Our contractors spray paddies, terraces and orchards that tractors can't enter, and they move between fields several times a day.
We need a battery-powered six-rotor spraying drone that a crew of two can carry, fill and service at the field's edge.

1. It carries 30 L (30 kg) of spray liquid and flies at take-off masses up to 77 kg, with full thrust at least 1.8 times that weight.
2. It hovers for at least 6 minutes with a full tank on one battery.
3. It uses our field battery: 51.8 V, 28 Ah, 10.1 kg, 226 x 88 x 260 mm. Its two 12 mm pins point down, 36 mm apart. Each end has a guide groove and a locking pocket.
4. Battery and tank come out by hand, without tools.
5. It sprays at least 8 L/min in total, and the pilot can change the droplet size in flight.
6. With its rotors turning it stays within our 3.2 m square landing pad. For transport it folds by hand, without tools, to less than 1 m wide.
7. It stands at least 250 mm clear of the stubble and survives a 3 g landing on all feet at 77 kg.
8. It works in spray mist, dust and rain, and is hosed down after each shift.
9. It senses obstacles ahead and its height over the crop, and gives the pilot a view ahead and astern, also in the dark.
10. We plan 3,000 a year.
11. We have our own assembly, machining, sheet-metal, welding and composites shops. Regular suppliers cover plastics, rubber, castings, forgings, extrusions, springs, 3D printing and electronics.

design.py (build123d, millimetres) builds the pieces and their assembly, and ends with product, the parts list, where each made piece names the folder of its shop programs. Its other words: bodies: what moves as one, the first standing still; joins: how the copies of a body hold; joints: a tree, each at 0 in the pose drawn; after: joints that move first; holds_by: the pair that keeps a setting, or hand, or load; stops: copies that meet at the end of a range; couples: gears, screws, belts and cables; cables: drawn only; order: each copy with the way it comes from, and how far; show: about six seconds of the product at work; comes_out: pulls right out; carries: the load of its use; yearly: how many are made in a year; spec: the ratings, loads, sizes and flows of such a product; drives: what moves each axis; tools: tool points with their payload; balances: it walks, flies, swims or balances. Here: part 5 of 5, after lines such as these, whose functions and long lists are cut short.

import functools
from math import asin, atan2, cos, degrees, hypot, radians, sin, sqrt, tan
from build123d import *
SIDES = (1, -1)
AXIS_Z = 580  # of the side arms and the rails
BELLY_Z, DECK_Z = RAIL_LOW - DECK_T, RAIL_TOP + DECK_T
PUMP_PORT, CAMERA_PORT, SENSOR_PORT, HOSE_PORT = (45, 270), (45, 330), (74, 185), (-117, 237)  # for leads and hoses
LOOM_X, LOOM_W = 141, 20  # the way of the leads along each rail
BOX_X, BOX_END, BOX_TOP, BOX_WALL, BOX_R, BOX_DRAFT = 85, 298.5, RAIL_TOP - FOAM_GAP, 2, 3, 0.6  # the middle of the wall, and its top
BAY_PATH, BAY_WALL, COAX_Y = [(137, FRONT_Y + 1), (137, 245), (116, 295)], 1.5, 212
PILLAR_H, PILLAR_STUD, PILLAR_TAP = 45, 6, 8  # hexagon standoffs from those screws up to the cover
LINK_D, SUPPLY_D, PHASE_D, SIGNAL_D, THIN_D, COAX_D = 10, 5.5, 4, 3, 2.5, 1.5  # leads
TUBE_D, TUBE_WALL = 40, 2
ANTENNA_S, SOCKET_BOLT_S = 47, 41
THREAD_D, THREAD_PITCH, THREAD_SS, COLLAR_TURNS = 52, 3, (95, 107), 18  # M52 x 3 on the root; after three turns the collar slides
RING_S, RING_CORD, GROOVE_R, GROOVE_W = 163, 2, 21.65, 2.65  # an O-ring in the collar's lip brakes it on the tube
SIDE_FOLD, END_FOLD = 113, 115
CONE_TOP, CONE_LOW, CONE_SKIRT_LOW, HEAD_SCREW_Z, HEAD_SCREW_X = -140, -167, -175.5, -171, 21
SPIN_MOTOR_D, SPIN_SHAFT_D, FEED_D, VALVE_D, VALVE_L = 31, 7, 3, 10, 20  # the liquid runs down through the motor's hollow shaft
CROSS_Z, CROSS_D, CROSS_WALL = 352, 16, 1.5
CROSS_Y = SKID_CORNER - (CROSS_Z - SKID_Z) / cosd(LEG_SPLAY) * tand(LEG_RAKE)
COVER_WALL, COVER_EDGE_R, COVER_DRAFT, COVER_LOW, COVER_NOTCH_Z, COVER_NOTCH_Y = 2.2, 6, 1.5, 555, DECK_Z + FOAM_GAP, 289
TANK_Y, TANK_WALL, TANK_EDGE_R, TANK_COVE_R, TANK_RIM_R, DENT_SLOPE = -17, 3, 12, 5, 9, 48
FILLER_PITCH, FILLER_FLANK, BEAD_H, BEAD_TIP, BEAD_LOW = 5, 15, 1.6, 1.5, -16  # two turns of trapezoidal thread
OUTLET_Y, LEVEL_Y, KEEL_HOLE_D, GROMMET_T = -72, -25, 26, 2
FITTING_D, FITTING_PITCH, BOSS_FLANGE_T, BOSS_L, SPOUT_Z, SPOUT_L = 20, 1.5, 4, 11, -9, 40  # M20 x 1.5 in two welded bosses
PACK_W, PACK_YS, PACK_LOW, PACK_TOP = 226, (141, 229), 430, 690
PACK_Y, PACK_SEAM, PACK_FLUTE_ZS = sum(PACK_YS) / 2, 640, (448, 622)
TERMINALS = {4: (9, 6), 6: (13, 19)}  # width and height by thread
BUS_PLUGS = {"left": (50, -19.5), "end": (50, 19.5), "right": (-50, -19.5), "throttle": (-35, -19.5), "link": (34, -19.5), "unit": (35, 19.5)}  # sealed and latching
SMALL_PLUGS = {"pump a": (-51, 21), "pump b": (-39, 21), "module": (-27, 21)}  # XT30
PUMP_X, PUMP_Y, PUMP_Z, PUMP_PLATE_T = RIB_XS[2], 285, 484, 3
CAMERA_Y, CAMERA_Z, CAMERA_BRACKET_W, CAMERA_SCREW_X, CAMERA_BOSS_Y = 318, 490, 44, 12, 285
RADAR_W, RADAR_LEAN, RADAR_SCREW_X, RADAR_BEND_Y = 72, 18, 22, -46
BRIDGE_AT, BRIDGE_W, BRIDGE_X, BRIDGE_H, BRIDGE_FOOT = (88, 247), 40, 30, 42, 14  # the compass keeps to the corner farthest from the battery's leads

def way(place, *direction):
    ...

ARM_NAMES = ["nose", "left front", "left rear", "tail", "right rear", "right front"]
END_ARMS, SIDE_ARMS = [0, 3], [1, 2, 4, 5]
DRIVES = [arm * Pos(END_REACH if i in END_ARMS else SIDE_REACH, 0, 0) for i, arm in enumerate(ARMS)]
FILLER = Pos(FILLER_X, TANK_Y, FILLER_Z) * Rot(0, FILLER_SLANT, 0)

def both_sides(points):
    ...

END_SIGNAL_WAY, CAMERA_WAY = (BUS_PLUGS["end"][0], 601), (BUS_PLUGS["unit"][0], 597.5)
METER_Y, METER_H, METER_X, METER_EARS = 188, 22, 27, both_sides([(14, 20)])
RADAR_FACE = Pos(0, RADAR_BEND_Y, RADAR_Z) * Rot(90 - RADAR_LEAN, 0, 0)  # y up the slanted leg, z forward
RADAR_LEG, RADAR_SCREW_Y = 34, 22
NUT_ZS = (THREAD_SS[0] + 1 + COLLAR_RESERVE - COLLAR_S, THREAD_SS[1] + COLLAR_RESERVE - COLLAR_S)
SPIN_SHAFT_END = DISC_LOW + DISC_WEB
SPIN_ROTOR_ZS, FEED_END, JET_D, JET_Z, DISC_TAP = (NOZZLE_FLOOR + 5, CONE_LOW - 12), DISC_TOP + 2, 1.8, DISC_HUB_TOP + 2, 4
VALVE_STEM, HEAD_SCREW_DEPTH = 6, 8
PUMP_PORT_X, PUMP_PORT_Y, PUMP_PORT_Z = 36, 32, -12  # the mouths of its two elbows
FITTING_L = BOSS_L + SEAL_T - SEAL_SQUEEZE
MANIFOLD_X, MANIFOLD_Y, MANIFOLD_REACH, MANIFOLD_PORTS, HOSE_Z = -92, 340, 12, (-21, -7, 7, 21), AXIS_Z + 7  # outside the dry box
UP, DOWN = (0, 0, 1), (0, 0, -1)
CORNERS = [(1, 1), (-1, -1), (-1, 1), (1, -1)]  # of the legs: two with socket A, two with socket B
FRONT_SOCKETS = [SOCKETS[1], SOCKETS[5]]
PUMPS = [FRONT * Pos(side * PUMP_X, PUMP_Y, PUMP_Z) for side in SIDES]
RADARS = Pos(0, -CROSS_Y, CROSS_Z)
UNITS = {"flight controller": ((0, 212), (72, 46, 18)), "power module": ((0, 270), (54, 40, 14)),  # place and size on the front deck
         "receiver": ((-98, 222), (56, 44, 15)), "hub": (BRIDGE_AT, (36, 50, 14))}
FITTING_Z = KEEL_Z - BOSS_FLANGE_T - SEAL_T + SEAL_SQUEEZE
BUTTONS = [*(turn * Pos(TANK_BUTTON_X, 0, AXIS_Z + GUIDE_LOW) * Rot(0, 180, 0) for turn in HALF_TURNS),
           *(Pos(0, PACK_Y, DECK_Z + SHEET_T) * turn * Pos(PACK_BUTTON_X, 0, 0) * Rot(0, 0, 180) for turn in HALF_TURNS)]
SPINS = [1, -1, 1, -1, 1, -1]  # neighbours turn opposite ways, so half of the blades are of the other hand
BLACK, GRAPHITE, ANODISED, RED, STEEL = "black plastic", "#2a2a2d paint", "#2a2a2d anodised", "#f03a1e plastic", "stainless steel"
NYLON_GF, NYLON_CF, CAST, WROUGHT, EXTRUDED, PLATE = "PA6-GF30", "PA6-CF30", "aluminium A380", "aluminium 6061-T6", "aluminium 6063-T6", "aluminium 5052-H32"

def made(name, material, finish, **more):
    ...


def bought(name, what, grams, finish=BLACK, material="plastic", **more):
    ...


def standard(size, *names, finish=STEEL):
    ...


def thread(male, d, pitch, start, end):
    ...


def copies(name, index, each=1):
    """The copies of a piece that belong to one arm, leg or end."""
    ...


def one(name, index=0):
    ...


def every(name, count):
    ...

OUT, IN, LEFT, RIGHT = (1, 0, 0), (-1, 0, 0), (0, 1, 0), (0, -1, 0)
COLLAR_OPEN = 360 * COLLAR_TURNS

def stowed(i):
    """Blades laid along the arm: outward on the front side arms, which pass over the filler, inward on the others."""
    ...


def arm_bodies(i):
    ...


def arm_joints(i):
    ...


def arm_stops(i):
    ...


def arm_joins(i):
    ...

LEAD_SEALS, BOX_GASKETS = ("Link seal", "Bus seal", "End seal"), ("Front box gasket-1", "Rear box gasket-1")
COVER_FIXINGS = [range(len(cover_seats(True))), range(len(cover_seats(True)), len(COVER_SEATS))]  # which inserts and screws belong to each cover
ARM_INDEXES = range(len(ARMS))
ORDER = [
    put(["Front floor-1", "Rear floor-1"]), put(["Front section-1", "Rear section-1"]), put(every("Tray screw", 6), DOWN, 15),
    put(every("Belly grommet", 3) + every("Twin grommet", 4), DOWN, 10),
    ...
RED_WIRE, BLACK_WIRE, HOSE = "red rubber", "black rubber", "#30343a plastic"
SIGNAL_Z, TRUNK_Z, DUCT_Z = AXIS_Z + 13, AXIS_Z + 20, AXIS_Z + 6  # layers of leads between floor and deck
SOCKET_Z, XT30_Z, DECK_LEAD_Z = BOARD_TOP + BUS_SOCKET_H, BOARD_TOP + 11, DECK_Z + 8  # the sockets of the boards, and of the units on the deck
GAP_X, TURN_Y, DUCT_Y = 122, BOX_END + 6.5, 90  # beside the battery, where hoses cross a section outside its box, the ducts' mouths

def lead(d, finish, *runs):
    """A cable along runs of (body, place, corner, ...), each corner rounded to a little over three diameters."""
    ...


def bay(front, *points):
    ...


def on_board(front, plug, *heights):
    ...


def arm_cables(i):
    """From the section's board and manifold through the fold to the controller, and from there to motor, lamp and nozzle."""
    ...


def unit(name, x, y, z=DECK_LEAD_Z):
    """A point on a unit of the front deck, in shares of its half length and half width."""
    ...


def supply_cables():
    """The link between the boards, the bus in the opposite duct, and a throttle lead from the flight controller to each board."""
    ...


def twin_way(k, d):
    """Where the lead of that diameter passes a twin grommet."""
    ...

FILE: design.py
def pump_cables(side):
    port_z, port_y, supply, signal, high = PUMP_Z + PUMP_PORT_Z, PUMP_Y + PUMP_PORT_Y, twin_way(side < 0, 4), twin_way(side < 0, 2), DECK_LEAD_Z + 3
    inlet_x, outlet_x, meter_z, feed_x = side * (PUMP_X - PUMP_PORT_X), side * (PUMP_X + PUMP_PORT_X), BELLY_Z - METER_H / 2, MANIFOLD_X + MANIFOLD_PORTS[0]
    feed = (feed_x, MANIFOLD_Y - MANIFOLD_REACH, HOSE_Z)
    if side < 0:
        delivery = [bay(True, (outlet_x, HOSE_PORT[1], port_z), (HOSE_PORT[0], HOSE_PORT[1], port_z + 50), (*HOSE_PORT, HOSE_Z), (feed_x, TURN_Y, HOSE_Z), feed)]
    else:
        delivery = [bay(True, (outlet_x, 260, port_z), (LOOM_X + 2, 215, BELLY_Z - 8), (LOOM_X + 2, 160, BELLY_Z - 8), (LOOM_X + 3, DUCT_Y, AXIS_Z)),
                    bay(False, (-LOOM_X - 3, DUCT_Y, AXIS_Z), (-GAP_X - 7, 190, TRUNK_Z), (-GAP_X - 6, 265, TRUNK_Z), (feed_x, TURN_Y, HOSE_Z), feed)]
    return [lead(4, BLACK_WIRE, on_board(True, SMALL_PLUGS["pump b" if side > 0 else "pump a"], XT30_Z, SIGNAL_Z + 3.5),
                 bay(True, *[(side * 26, PUMP_PORT[1] + 12, SIGNAL_Z)] * (side > 0), (*supply, SIGNAL_Z), (*supply, PUMP_Z), (side * (PUMP_X - 26), PUMP_PORT[1], PUMP_Z))),
            lead(2, BLACK_WIRE, bay(True, unit("flight controller", 0.6 * side, 1, high), (side * 21.6, 244, high), (side * 32, 252, high + 6), (*signal, high + 6),
                                    (*signal, PUMP_Z + 6), (side * 52, PUMP_PORT[1] + 6, PUMP_Z + 6), (side * (PUMP_X - 25.5), PUMP_PORT[1] + 6, PUMP_Z + 6))),
            lead(10, HOSE, bay(True, (side * METER_X, METER_Y, meter_z), (inlet_x, METER_Y, meter_z), (inlet_x, METER_Y, port_z), (inlet_x, port_y, port_z))),
            lead(8, HOSE, bay(True, (outlet_x, port_y, port_z)), *delivery)]


def unit_cables():
    """Between the units on the front deck, and to cameras, radars, antennas and the tank."""
    z, low, (port_x, port_y), (puck_x, puck_y) = DECK_LEAD_Z, DECK_LEAD_Z - 2, PUMP_PORT, BRIDGE_AT
    keel, roof, camera_top, under_meter = FITTING_Z + SPOUT_Z, DECK_Z + BRIDGE_H + 5, CAMERA_Z + 14, BELLY_Z - 15
    thin = lambda *points: lead(2, BLACK_WIRE, bay(True, *points))
    controller, module_at, receiver, hub = (functools.partial(unit, name) for name in UNITS)
    under_tank, radar, meter = [(133, keel), (174, 350), (174, 470), (METER_Y, 500)], twin_way(2, 4), twin_way(3, 4)
    camera_out = [(CAMERA_WAY[0], TURN_Y + 5, CAMERA_WAY[1]), (*CAMERA_PORT, CAMERA_WAY[1]), (*CAMERA_PORT, camera_top)]
    cables = [lead(SIGNAL_D, BLACK_WIRE, on_board(True, SMALL_PLUGS["module"], XT30_Z, TRUNK_Z),
                   bay(True, (8 - port_x, port_y - 4, TRUNK_Z), (8 - port_x, port_y - 4, z + 0.5), module_at(-1, -0.2, z + 0.5))),
              lead(THIN_D, BLACK_WIRE, on_board(True, BUS_PLUGS["unit"], SOCKET_Z, CAMERA_WAY[1]),
                   bay(True, (port_x + 9.5, port_y - 4, CAMERA_WAY[1]), (port_x + 9.5, port_y - 4, z), hub(-1, 0.76))),
              lead(THIN_D, BLACK_WIRE, on_board(False, BUS_PLUGS["unit"], SOCKET_Z, CAMERA_WAY[1]), bay(False, *camera_out)),
              lead(THIN_D, BLACK_WIRE, bay(True, *camera_out[::-1], (CAMERA_WAY[0], BOX_END - 11, CAMERA_WAY[1]), (-port_x, port_y + 8, CAMERA_WAY[1]), (-port_x, port_y + 8, z),
                                           (-104, 262, z), receiver(-0.2, 1))),
              thin(controller(-0.2, 1), module_at(-0.27, -1)), thin(module_at(1, -0.75, low), hub(-1, 0.32, low)),
              lead(SIGNAL_D, BLACK_WIRE, bay(True, module_at(-1, -0.75, low), (-81, 255, low), receiver(0.6, 1, low))),
              thin(controller(1, 0.6), hub(-1, -0.8)), thin(receiver(1, -0.2), controller(-1, 0.25)),
              thin(hub(-1, -0.4), (54, 237, z), (40, 232, z + 16), (-44, 232, z + 16), (-56, 232, z), receiver(1, 0.45)),
              lead(THIN_D, BLACK_WIRE, bay(True, (puck_x - 31, puck_y, roof), (7, puck_y, roof), (7, 243.5, z), controller(0.2, 1))),
              lead(4, BLACK_WIRE, bay(True, (-15, METER_Y + 15, under_meter), (-15, METER_Y + 29, under_meter), (meter[0], METER_Y + 29, under_meter), (*meter, under_meter),
                                      (*meter, z + 8), (-54, 200, z + 2), controller(-1, -0.5, z + 2))),
              thin((0, -LEVEL_Y, FITTING_Z - 8), (0, -LEVEL_Y, keel - 7), (22, -OUTLET_Y, keel), *((9, *p) for p in under_tank), (11, METER_Y, BELLY_Z - METER_H)),
              lead(12, HOSE, bay(True, (0, SPOUT_L - OUTLET_Y, keel), *((0, *p) for p in under_tank), (0, METER_Y, BELLY_Z - METER_H - 8))),
              lead(THIN_D, BLACK_WIRE, ("frame", RADARS * RADAR_FACE, (-RADAR_W / 2, -20, 9), (-RADAR_W / 2 - 10, -20, 9)),
                   bay(True, (RADAR_W / 2 + 10, CROSS_Y + 15, CROSS_Z - 16), (RADAR_W / 2, CROSS_Y + 15, CROSS_Z - 16))),
              lead(4, BLACK_WIRE, bay(True, (RADAR_W / 2, CROSS_Y - 8, CROSS_Z - 14), (70, CROSS_Y - 11, CROSS_Z), (150, CROSS_Y - 11, CROSS_Z), (172, 214, 385),
                                      (157, 176, 495), (*radar, BELLY_Z - 24), (*radar, z + 8), (121, 194, z + 4), (121, 232, z), hub(1, -0.6)))]
    for k, (side, socket) in enumerate(zip((-1, 1), FRONT_SOCKETS)):
        on_deck, wall_x, in_notch, whip = DECK_Z - AXIS_Z + 1.2, BAY_PATH[0][0], COVER_NOTCH_Z + COAX_D / 2, twin_way(3 - k, 2)
        to_puck = [(wall_x - 9, COAX_Y, roof), (puck_x + 22, puck_y - 22, roof)] if side > 0 else [(7 - wall_x, COAX_Y, z + 26), (puck_x - 29, puck_y - 11, roof)]
        over = [(*whip, z + 18), (-84, whip[1], z + 18)] if side > 0 else [(*whip, z)]
        socket_x = receiver(-0.2 if side > 0 else 0.2, -1)
        cables += [lead(COAX_D, BLACK_WIRE, ("frame", socket, (ANTENNA_S - 8, 0, on_deck), (8, 0, on_deck)),
                        bay(True, (side * (wall_x + 6), COAX_Y, in_notch), (side * (wall_x - 7), COAX_Y, in_notch), *to_puck)),
                   lead(2, BLACK_WIRE, ("frame", socket, (ANTENNA_S - 4.5, 0, BELLY_Z - AXIS_Z - 1.5), (-9, 0, BELLY_Z - AXIS_Z - 1.5)),
                        bay(True, (*whip, BELLY_Z - 10), *over, (socket_x[0], whip[1] + 4, z), socket_x))]
    return cables


# 51.8 V, 189 A in hover at the spraying mass of 66 kg, 223 A at the take-off limit of 77 kg, 630 A for seconds: battery (own switch, fuse and protection) - socket,
# whose contacts are screwed on the rear board; rear board - front board, two 25 mm2 silicone leads on M6 lugs in the left duct (116 A, 323 A for seconds).
# 51.8 V, 36 A in hover and 105 A for seconds, a rotor: board - M4 lugs - the speed controller's own two 6 mm2 silicone leads through the arm - 6 mm bullets -
# three 6 mm2 PTFE phase leads, 80 long - stator. There is no brake or encoder.
# From each speed controller: 51.8 V, 2 A with its speed signal to the disc motor's own driver, and 5 V, 0.1 A to the lamp board.
# 51.8 V, 3 A each: front board - 5 A fuse - XT30 - twin lead - pump with its own driver; its speed signal comes from the flight controller.
# 51.8 V, 2 A: front board - 3 A fuse - XT30 - power module, which gives 5 V, 3 A to the flight controller (and through it to the satellite receiver, the flow
# meter and the level switch) and 12 V, 5 A to the receiver (and through it to the nose camera) and the bus hub (and through it to the tail camera and both radars).
# Throttle, first path: flight controller - a lead of three pulse wires to each board - a signal lead to each speed controller.
# Second path, CAN: flight controller - hub - front board - right duct - rear board, ended by 120 ohms on each board; a speed controller that loses one path follows
# the other. The rear board also serves the tail camera. All signal plugs on the boards are sealed and latch.
# Stop: the radio disarms the speed controllers, and the battery's switch cuts all rails.
# Liquid: tank outlet and its coupling - flow meter - two pumps - front and rear manifold - a hose through each arm - drip valve - disc motor's shaft - disc.
# Twin and multi-core leads are drawn as one cable, and the braided sleeve round an arm's leads is left out
CABLES = [*(cable for i in ARM_INDEXES for cable in arm_cables(i)), *supply_cables(), *pump_cables(1), *pump_cables(-1), *unit_cables()]

MOTOR_KIT = "frameless outer-rotor motor 9420, 100 rpm/V, 14S, 63 A, 120 A peak"
DISC_MOTOR = "sealed hollow-shaft brushless atomiser motor 31 x 35 with driver and plug, 60 V, 100 W, flatted shaft 7 tapped M2"
PUMP_UNIT = "brushless motor with diaphragm pump head, 5 L/min, 0.35 MPa, 60 V, 150 W, IP67, with driver and bracket"
BATTERY_SOCKET = "spark-suppressing battery socket for floating 12 mm pins, 60 V, 350 A, 700 A for 10 s"
TANK_OUTLET = "tank outlet M20 x 1.5 with filter and self-sealing quick coupling, 12 mm hose"
CAMERA_UNIT = "camera with two lamps, 12 V, 8 W, IP67"
RUBBER = {"finish": "black rubber", "material": "rubber EPDM"}
CARBON = {"finish": "#3a3a3e plastic", "material": "carbon fibre"}
ROTOR_RUN = {f"{name} rotor": spin for name, spin in zip(ARM_NAMES, SPINS)}
FULL_THRUST = 265  # newtons a rotor at 3850 rpm; hovering at the take-off limit of 77 kg takes 126 at 2670 rpm and 5.6 N m
SPRAY_RUN = [*(f"{name} disc" for name in ARM_NAMES), "pump 1", "pump 2"]
BUTTON_NAMES = [f"{load} button {k}" for load in ("tank", "battery") for k in (1, 2)]
FITTING_THREAD = [thread(True, FITTING_D, FITTING_PITCH, (0, 0, 0), (0, 0, FITTING_L))]
TINNED = {"finish": "#c8c8c4 tin", "material": "tinned brass"}

product = {
    "name": "Six-rotor crop spraying drone, 30 L",
    "yearly": 3000,
    "pieces": {
        **made("Front section", NYLON_GF, BLACK), **made("Rear section", NYLON_GF, BLACK),
        **made("Front deck", WROUGHT, ANODISED), **made("Rear deck", WROUGHT, ANODISED), **made("Front floor", WROUGHT, ANODISED), **made("Rear floor", WROUGHT, ANODISED),
        **made("Side rail", WROUGHT, ANODISED), **made("Rail insert", EXTRUDED, "aluminium"), **made("Tank guide", EXTRUDED, ANODISED),
        **made("Arm socket", EXTRUDED, ANODISED), **made("Socket tie", EXTRUDED, ANODISED), **made("Socket shoe", EXTRUDED, ANODISED),
        **made("Turn button", NYLON_GF, BLACK), **made("Battery guide", "acetal (POM)", BLACK), **made("Socket gasket", "rubber EPDM", "black rubber"),
        **made("Arm clip", NYLON_GF, BLACK), **made("Clip pad", "rubber EPDM", "black rubber"), **made("Hatch plug", "rubber EPDM", "black rubber"),
        **made("Link seal", "rubber EPDM", "black rubber"), **made("Bus seal", "rubber EPDM", "black rubber"), **made("End seal", "rubber EPDM", "black rubber"),
        **made("Front box gasket", "foam", "black rubber"), **made("Rear box gasket", "foam", "black rubber"), **made("Cover gasket", "foam", "black rubber"),
        **made("Case gasket", "rubber EPDM", "black rubber"),
        **made("Battery cradle", PLATE, "#4a4a4e anodised"), **made("Module plate", PLATE, ANODISED),
        **made("Camera bracket", PLATE, ANODISED), **made("Radar bracket", PLATE, ANODISED), **made("Power board", "FR4", "green plastic"),
        **made("Front cover", "ASA", RED), **made("Rear cover", "ASA", RED),
        **made("Tank", "HDPE", "#dcdcde plastic"), **made("Filler cap", "PP", "#2c2c2e plastic"),
        **made("Cap seal", "rubber EPDM", "black rubber"), **made("Inlet strainer", "PP", "white plastic"),
        **made("Leg", WROUGHT, ANODISED), **made("Foot", "foam", "black rubber"), **made("Skid", WROUGHT, ANODISED),
        **made("Skid coupling", NYLON_GF, BLACK), **made("Crossbar", WROUGHT, ANODISED), **made("Tee clamp", NYLON_GF, BLACK),
        **made("Leg socket A", CAST, GRAPHITE), **made("Leg socket B", CAST, GRAPHITE), **made("Hinge leaf", CAST, GRAPHITE),
        **made("Hinge root", WROUGHT, GRAPHITE, threads=[thread(True, THREAD_D, THREAD_PITCH, (THREAD_SS[1], 0, 0), (THREAD_SS[0], 0, 0))]),
        **made("Lock collar", CAST, GRAPHITE, threads=[thread(False, THREAD_D, THREAD_PITCH, (0, 0, NUT_ZS[0]), (0, 0, NUT_ZS[1]))]),
        **made("Motor mount", CAST, GRAPHITE), **made("Motor base", CAST, GRAPHITE), **made("Bell", CAST, GRAPHITE),
        **made("Rotor shaft", "stainless steel 420", STEEL), **made("Bearing spacer", WROUGHT, "aluminium"),
        **made("Hub plate", WROUGHT, ANODISED), **made("Hub spacer", WROUGHT, ANODISED),
        **made("Blade CCW", NYLON_CF, "#38383b plastic"), **made("Blade CW", NYLON_CF, "#38383b plastic"),
        **made("Lamp holder", NYLON_GF, BLACK), **made("Lamp board", "FR4", "white plastic"), **made("Lamp lens", "PC", "clear"),
        **made("Nozzle root", "rubber EPDM", "black rubber"), **made("Nozzle stalk", WROUGHT, ANODISED),
        **made("Nozzle cap", NYLON_GF, BLACK), **made("Nozzle body", NYLON_GF, BLACK), **made("Spray disc", "acetal (POM)", BLACK),
        **bought("Side stub", "carbon fibre tube 40 x 2, 107 long", 39, **CARBON), **bought("End stub", "carbon fibre tube 40 x 2, 159 long", 59, **CARBON),
        **bought("Side tube", "carbon fibre tube 40 x 2, 764 long", 281, **CARBON), **bought("End tube", "carbon fibre tube 40 x 2, 434 long", 160, **CARBON),
        **bought("Stator", MOTOR_KIT, 520, "copper", "electrical steel and copper"), **bought("Magnet ring", MOTOR_KIT, 205, GRAPHITE, "steel and NdFeB"),
        **bought("Speed controller", "potted field-oriented speed controller on a heat spreader, 14S, 120 A peak, pulse and CAN inputs, 5 V lamp and 60 V nozzle outputs", 90, "green plastic"),
        **bought("Disc motor", DISC_MOTOR, 62, "aluminium", "aluminium",
                 threads=[thread(False, 5, 0.8, (0, 0, CONE_LOW), (0, 0, CONE_LOW - VALVE_STEM - 1)),
                          *(thread(False, 3, 0.5, (side * SPIN_MOTOR_D / 2, 0, HEAD_SCREW_Z), (side * (SPIN_MOTOR_D / 2 + 0.35 - HEAD_SCREW_DEPTH), 0, HEAD_SCREW_Z)) for side in SIDES)]),
        **bought("Drip valve", "push-in anti-drip valve, 5 mm hose to M5, opens at 0.03 MPa", 5, threads=[thread(True, 5, 0.8, (0, 0, 0), (0, 0, -VALVE_STEM))]),
        **bought("Disc motor rotor", DISC_MOTOR, 40, STEEL, STEEL, threads=[thread(False, 2, 0.4, (0, 0, SPIN_SHAFT_END), (0, 0, SPIN_SHAFT_END + DISC_TAP))]),
        **bought("Pump", PUMP_UNIT, 310), **bought("Pump rotor", PUMP_UNIT, 78, STEEL, "steel"),
        **bought("Battery", "lithium battery 14S, 51.8 V, 28 Ah, with protection board, fuse, thermistor and switch", 10100, "#8e8e92 plastic"),
        **bought("Battery socket", BATTERY_SOCKET, 60), **bought("Socket contact", BATTERY_SOCKET, 45, "brass", "brass"),
        **bought("Motor terminal", "solder-in power terminal M4, 180 A", 4, **TINNED, threads=[thread(False, 4, 0.7, (0, 0, TERMINALS[4][1]), (0, 0, 0))]),
        **bought("Main terminal", "solder-in power terminal M6, 350 A", 23, **TINNED, threads=[thread(False, 6, 1, (0, 0, TERMINALS[6][1]), (0, 0, TERMINALS[6][1] - 12))]),
        **bought("Motor lug", "DIN 46235 cable lug, 6 mm2, M4", 3, **TINNED), **bought("Link lug", "DIN 46235 cable lug, 25 mm2, M6", 12, **TINNED),
        **bought("Flight controller", "flight controller with gyros, barometer and 14 outputs, 5 V", 90),
        **bought("Satellite antenna", "satellite receiver with compass, 5 V", 45), **bought("Power module", "power module, 60 V to 12 V and 5 V, 5 A", 45),
        **bought("Receiver", "radio receiver and video link, 2.4 GHz, 12 V", 55), **bought("Bus hub", "CAN hub, 12 V", 35),
        **bought("Stub antenna", "helical positioning antenna", 22, threads=[thread(True, 4, 0.7, (0, 0, 0), (0, 0, -8))]),
        **bought("Whip antenna", "whip antenna, 2.4 GHz", 8, threads=[thread(True, 4, 0.7, (0, 0, 0), (0, 0, -9))]),
        **bought("Camera", CAMERA_UNIT, 80, threads=[thread(False, 3, 0.5, (x, y, 0), (x, y, 8)) for x, y in both_sides([(CAMERA_SCREW_X, 0)])]),
        **bought("Camera glass", CAMERA_UNIT, 2, "#e6e6ea plastic", "glass"),
        **bought("Obstacle radar", "obstacle radar, 24 GHz, 12 V, 2 W", 90,
                 threads=[thread(False, 3, 0.5, (x, y, 0), (x, y, 8)) for x, y in both_sides([(RADAR_SCREW_X, RADAR_SCREW_Y - 2)])]),
        **bought("Ground radar", "ground radar, 24 GHz, 12 V, 2 W", 110, threads=[thread(False, 4, 0.7, (x, y, 0), (x, y, -10)) for x, y in both_sides([(RADAR_SCREW_X, 0)])]),
        **bought("Tank boss", "spin-weld boss M20 x 1.5", 5, "#dcdcde plastic", "HDPE",
                 threads=[thread(False, FITTING_D, FITTING_PITCH, (0, 0, -BOSS_FLANGE_T), (0, 0, BOSS_L - BOSS_FLANGE_T))]),
        **bought("Tank outlet", TANK_OUTLET, 24, threads=FITTING_THREAD), **bought("Outlet plug", TANK_OUTLET, 4),
        **bought("Level switch", "float switch M20 x 1.5 with plug", 14, threads=FITTING_THREAD), **bought("Fitting seal", "flat seal 20 x 28 x 2", 0.7, **RUBBER),
        **bought("Lead grommet", "sealing grommet 7 x 2.5 for a 4 mm lead", 0.4, **RUBBER), **bought("Belly grommet", "membrane grommet 11 x 14 x 5", 1, **RUBBER),
        **bought("Deck grommet", "grommet 25 x 28", 3, **RUBBER), **bought("Sensor grommet", "grommet 11 x 14", 1, **RUBBER),
        **bought("Twin grommet", "sealing grommet 14 x 5 for leads of 4 and 2 mm", 1.5, **RUBBER), **bought("Vent valve", "duckbill valve for a 10 mm hole", 1, "#d0d0d2 rubber", "rubber EPDM"),
        **bought("Flow meter", "flow meter with two outlets, 20 L/min, 5 V", 60), **bought("Manifold", "push-in manifold, 8 mm to three of 5 mm", 20),
        **bought("Thrust washer", "DIN 7349 M5 heavy washer, 5.3 x 15 x 2", 2.4, STEEL, STEEL), **bought("Friction washer", "rubber washer 10.5 x 20 x 2, 40 Shore A", 0.5, **RUBBER),
        **bought("Pivot sleeve", "spacer sleeve 6.1 x 10 x 16", 6.2, STEEL, STEEL), **bought("Nozzle spacer", "flanged spacer 3.2 x 5 x 4.3", 0.7, STEEL, STEEL),
        **bought("Cover pillar", f"hexagon standoff M3 x {PILLAR_H}, male and female", 3.1, "aluminium", "aluminium",
                 threads=[thread(False, 3, 0.5, (0, 0, 0), (0, 0, PILLAR_TAP)), thread(True, 3, 0.5, (0, 0, PILLAR_H), (0, 0, PILLAR_H + PILLAR_STUD))]),
        **bought("Button spacer", "flanged spacer 3.2 x 5 x 4.7", 0.8, STEEL, STEEL),
        **bought("Blade bush", "knurled moulding-in bush 10 x 18 x 12.4, hard anodised", 5.5, ANODISED, "aluminium"),
        **bought("Hinge washer", "fibre friction washer 6.2 x 16 x 1", 0.3, "#5a3c2c plastic", "phenolic laminate"),
        **bought("Wave washer", "wave washer for a 6001 bearing, 23 x 27.6 x 0.3, 1.5 high when free", 0.5, STEEL, "spring steel", flexible=True),
        **bought("Button washer", "light wave washer 5.3 x 9 x 0.15, 1 high when free, 35 N at 0.7", 0.1, STEEL, "spring steel", flexible=True),
        **standard(f"ORING {TUBE_D}x{RING_CORD}", "Collar ring", finish="black rubber"), **standard("ISO4026 M4x6", "Leaf screw"),
        **standard("BEARING 6001", "Bearing outer ring", "Bearing inner ring"), **standard("NYLON M10", "Blade washer", finish="white plastic"),
        **standard("INSERT M3x4", "Cover insert", finish="brass"), **standard("ISO10511 M4", "Leg nut"), **standard("ISO7040 M6", "Socket nut", "Hinge nut"),
        **standard("ISO4762 M2x5", "Disc screw"), **standard("ISO4762 M6x16", "Contact screw"), **standard("ISO4762 M3x8", "Cover screw"), **standard("ISO4762 M3x25", "Case screw"),
        **standard("ISO4762 M4x20", "Clamp screw", finish="blackened steel"), **standard("ISO7380 M3x5", "Cradle screw", "Module screw"),
        **standard("ISO7380 M3x6", "Controller screw", "Meter screw"), **standard("ISO7380 M3x8", "Camera screw", "Radar screw", "Plug screw"),
        **standard("ISO7380 M3x10", "Spreader screw"), **standard("ISO7380 M3x12", "Nozzle screw", "Head screw", "Button screw"),
        **standard("ISO7380 M4x6", "Tip screw", "Insert screw", "Lug screw"), **standard("ISO7380 M4x8", "Root screw", "Bar screw"),
        **standard("ISO7380 M5x10", "Floor screw", "Deck screw"),
        **standard("ISO7380 M4x25", "Radar bolt"), **standard("ISO7380 M4x30", "Hub screw"), **standard("ISO7380 M4x40", "Leg bolt"), **standard("ISO7380 M6x70", "Rail bolt"),
        **standard("ISO7380 M5x12", "Shaft screw", "Tie screw", "Tie foot screw", "Shoe foot screw"), **standard("ISO7380 M5x16", "Shoe screw"), **standard("ISO7380 M6x10", "Link screw"),
        **standard("ISO7380 M6x30", "Blade bolt"), **standard("ISO7380 M6x40", "Hinge pin"), **standard("ISO7380 M6x55", "Socket bolt"),
        **standard("TAPPING 2.9x9.5", "Board screw", "Crossbar screw"), **standard("TAPPING 2.9x16", "Tee screw"),
        **standard("TAPPING 3.5x9.5", "Guide screw", "Clip screw"), **standard("TAPPING 3.5x13", "Bracket screw", "Pump screw", "Tray screw"),
    },
    "bodies": {"frame": ["Front section-1"], **{name: members for i in ARM_INDEXES for name, members in arm_bodies(i).items()},
               **{f"pump {k + 1}": [one("Pump rotor", k)] for k in range(2)}, "cap": ["Filler cap-1", "Cap seal-1"], "battery": ["Battery-1"],
               **{name: [one("Turn button", k)] for k, name in enumerate(BUTTON_NAMES)}},
    "joins": [
        *(join for i in ARM_INDEXES for join in arm_joins(i)),
        *([one(a, k), one(b, k), how] for k in range(4) for a, b, how in (("Foot", "Leg", "overmould"), ("Leg", "Skid coupling", "glue"), ("Tee clamp", "Leg", "clamp"))),
        *([one("Skid", SIDES.index(sx)), one("Skid coupling", k), "glue"] for k, (sx, sy) in enumerate(CORNERS)),
        *([c, one("Arm clip", k), "glue"] for k in range(4) for c in copies("Clip pad", k, 2)),
        *([c, one("Power board", k), "solder"] for k in range(2) for c in copies("Motor terminal", k, 6) + copies("Main terminal", k, 2) + copies("Main terminal", 2, 2) * k),
        *([c, "Front floor-1", "press"] for c in every("Belly grommet", 2) + every("Twin grommet", 4)), ["Belly grommet-3", "Rear floor-1", "press"],
        *([one(seal, k), name, "press"] for k, name in enumerate(("Front section-1", "Rear section-1")) for seal in LEAD_SEALS),
        [BOX_GASKETS[0], "Front deck-1", "glue"], [BOX_GASKETS[1], "Rear deck-1", "glue"], ["Cover gasket-1", "Front deck-1", "glue"],
        ["Hatch plug-1", "Front section-1", "snap"], ["Hatch plug-2", "Rear section-1", "snap"],
        *([c, "Front deck-1", "press"] for c in (*every("Deck grommet", 2), *every("Sensor grommet", 2))),
        *([one("Cover insert", n), name, "press"] for name, fixings in zip(("Front cover-1", "Rear cover-1"), COVER_FIXINGS) for n in fixings),  # knurled, and melted in
        # These seven sit on adhesive foam pads, which peel off for a change
        *([name, "Front deck-1", "glue"] for name in ("Flight controller-1", "Power module-1", "Receiver-1", "Bus hub-1")),
        ["Satellite antenna-1", "Module plate-1", "glue"],
        ["Manifold-1", "Front section-1", "glue"], ["Manifold-2", "Rear section-1", "glue"],
        ["Tank-1", "Tank guide-1", "rests"], ["Tank-1", "Tank guide-2", "rests"],
        *([c, "Tank-1", "weld"] for c in every("Tank boss", 2)),
        ["Vent valve-1", "Tank-1", "press"], ["Cap seal-1", "Filler cap-1", "press"], ["Cap seal-2", "Inlet strainer-1", "press"], ["Cap seal-2", "Tank-1", "rests"],
    ],
    "joints": [
        *(joint for i in ARM_INDEXES for joint in arm_joints(i)),
        *({"name": f"pump {k + 1}", "type": "hinge", "on": "frame", "moves": f"pump {k + 1}", "at": place.position, "axis": LEFT} for k, place in enumerate(PUMPS)),
        {"name": "cap", "type": "screw", "on": "frame", "moves": "cap", "at": FILLER.position, "axis": way(FILLER, *UP), "pitch": FILLER_PITCH, "range": [0, 1440], "comes_out": True},
        {"name": "battery", "type": "slide", "on": "frame", "moves": "battery", "at": [0, PACK_Y, PACK_LOW], "axis": UP, "range": [0, 210], "comes_out": True,
         "after": {name: 90 for name in BUTTON_NAMES[2:]}, "holds_by": "hand"},  # lifted by its handle; let go, it drops home
        *({"name": name, "type": "hinge", "on": "frame", "moves": name, "at": place.position, "axis": UP, "holds_by": [one("Button washer", k), one("Turn button", k)]}
          for k, (name, place) in enumerate(zip(BUTTON_NAMES, BUTTONS))),
    ],
    "stops": [*(stop for i in ARM_INDEXES for stop in arm_stops(i)), {"joint": "battery", "at": 0, "between": ["Battery-1", "Battery cradle-1"]}],
    "couples": [{"follows": f"{name} collar.slide", "drive": f"{name} collar.turn", "ratio": THREAD_PITCH / 360, "between": [one("Lock collar", i), one("Hinge root", i)]}
                for i, name in enumerate(ARM_NAMES)],
    "drives": [
        *({"joint": f"{name} rotor", "by": [one("Stator", i), one("Magnet ring", i)], "rated": 6, "peak": 11.5, "speed": 27000} for i, name in enumerate(ARM_NAMES)),
        *({"joint": f"{name} disc", "by": [one("Disc motor", i), one("Disc motor rotor", i)], "rated": 0.08, "peak": 0.16, "speed": 72000} for i, name in enumerate(ARM_NAMES)),
        *({"joint": f"pump {k + 1}", "by": [one("Pump", k), one("Pump rotor", k)], "rated": 0.2, "peak": 0.4, "speed": 21000} for k in range(2)),
    ],
    "tools": [{"on": "Tank-1", "at": [0, TANK_Y, 530], "payload_kg": 30}],
    "balances": True,
    "carries": [{"on": ["Tank-1"], "newtons": 295}],
    "cables": CABLES,
    "order": ORDER,
    "show": [
        {"move": {**{joint: 720 * spin for joint, spin in ROTOR_RUN.items()}}, "seconds": 1, "steady": True},
        {"move": {**{joint: 2520 * spin for joint, spin in ROTOR_RUN.items()}, **{joint: 2880 for joint in SPRAY_RUN}}, "light": True, "seconds": 2, "steady": True},
        {"move": {**{joint: turn for i in ARM_INDEXES for joint, turn in stowed(i).items()}, **{f"{name} collar.turn": COLLAR_OPEN for name in ARM_NAMES}}, "seconds": 1},
        {"move": {f"{ARM_NAMES[i]} fold": END_FOLD if i in END_ARMS else SIDE_FOLD for i in (0, 2, 3, 4)}, "seconds": 1.2},
        {"move": {f"{ARM_NAMES[i]} fold": SIDE_FOLD for i in (1, 5)}, "seconds": 1.2},
    ],
    "spec": {"grams": 36300, "volts": 51.8, "watts": 9800, "run_hours": 0.13,  # hovering at 66 kg, the spraying mass
             "flows": [{"of": "water", "bar": 0, "in": [0, TANK_Y, AXIS_Z], "out": [0, OUTLET_Y - SPOUT_L + 2, FITTING_Z + SPOUT_Z], "bore": 4}],
             "loads": [{"on": one("Motor mount", i), "newtons": FULL_THRUST, "way": way(DRIVES[i], *UP), "at": DRIVES[i].position} for i in ARM_INDEXES]},
}
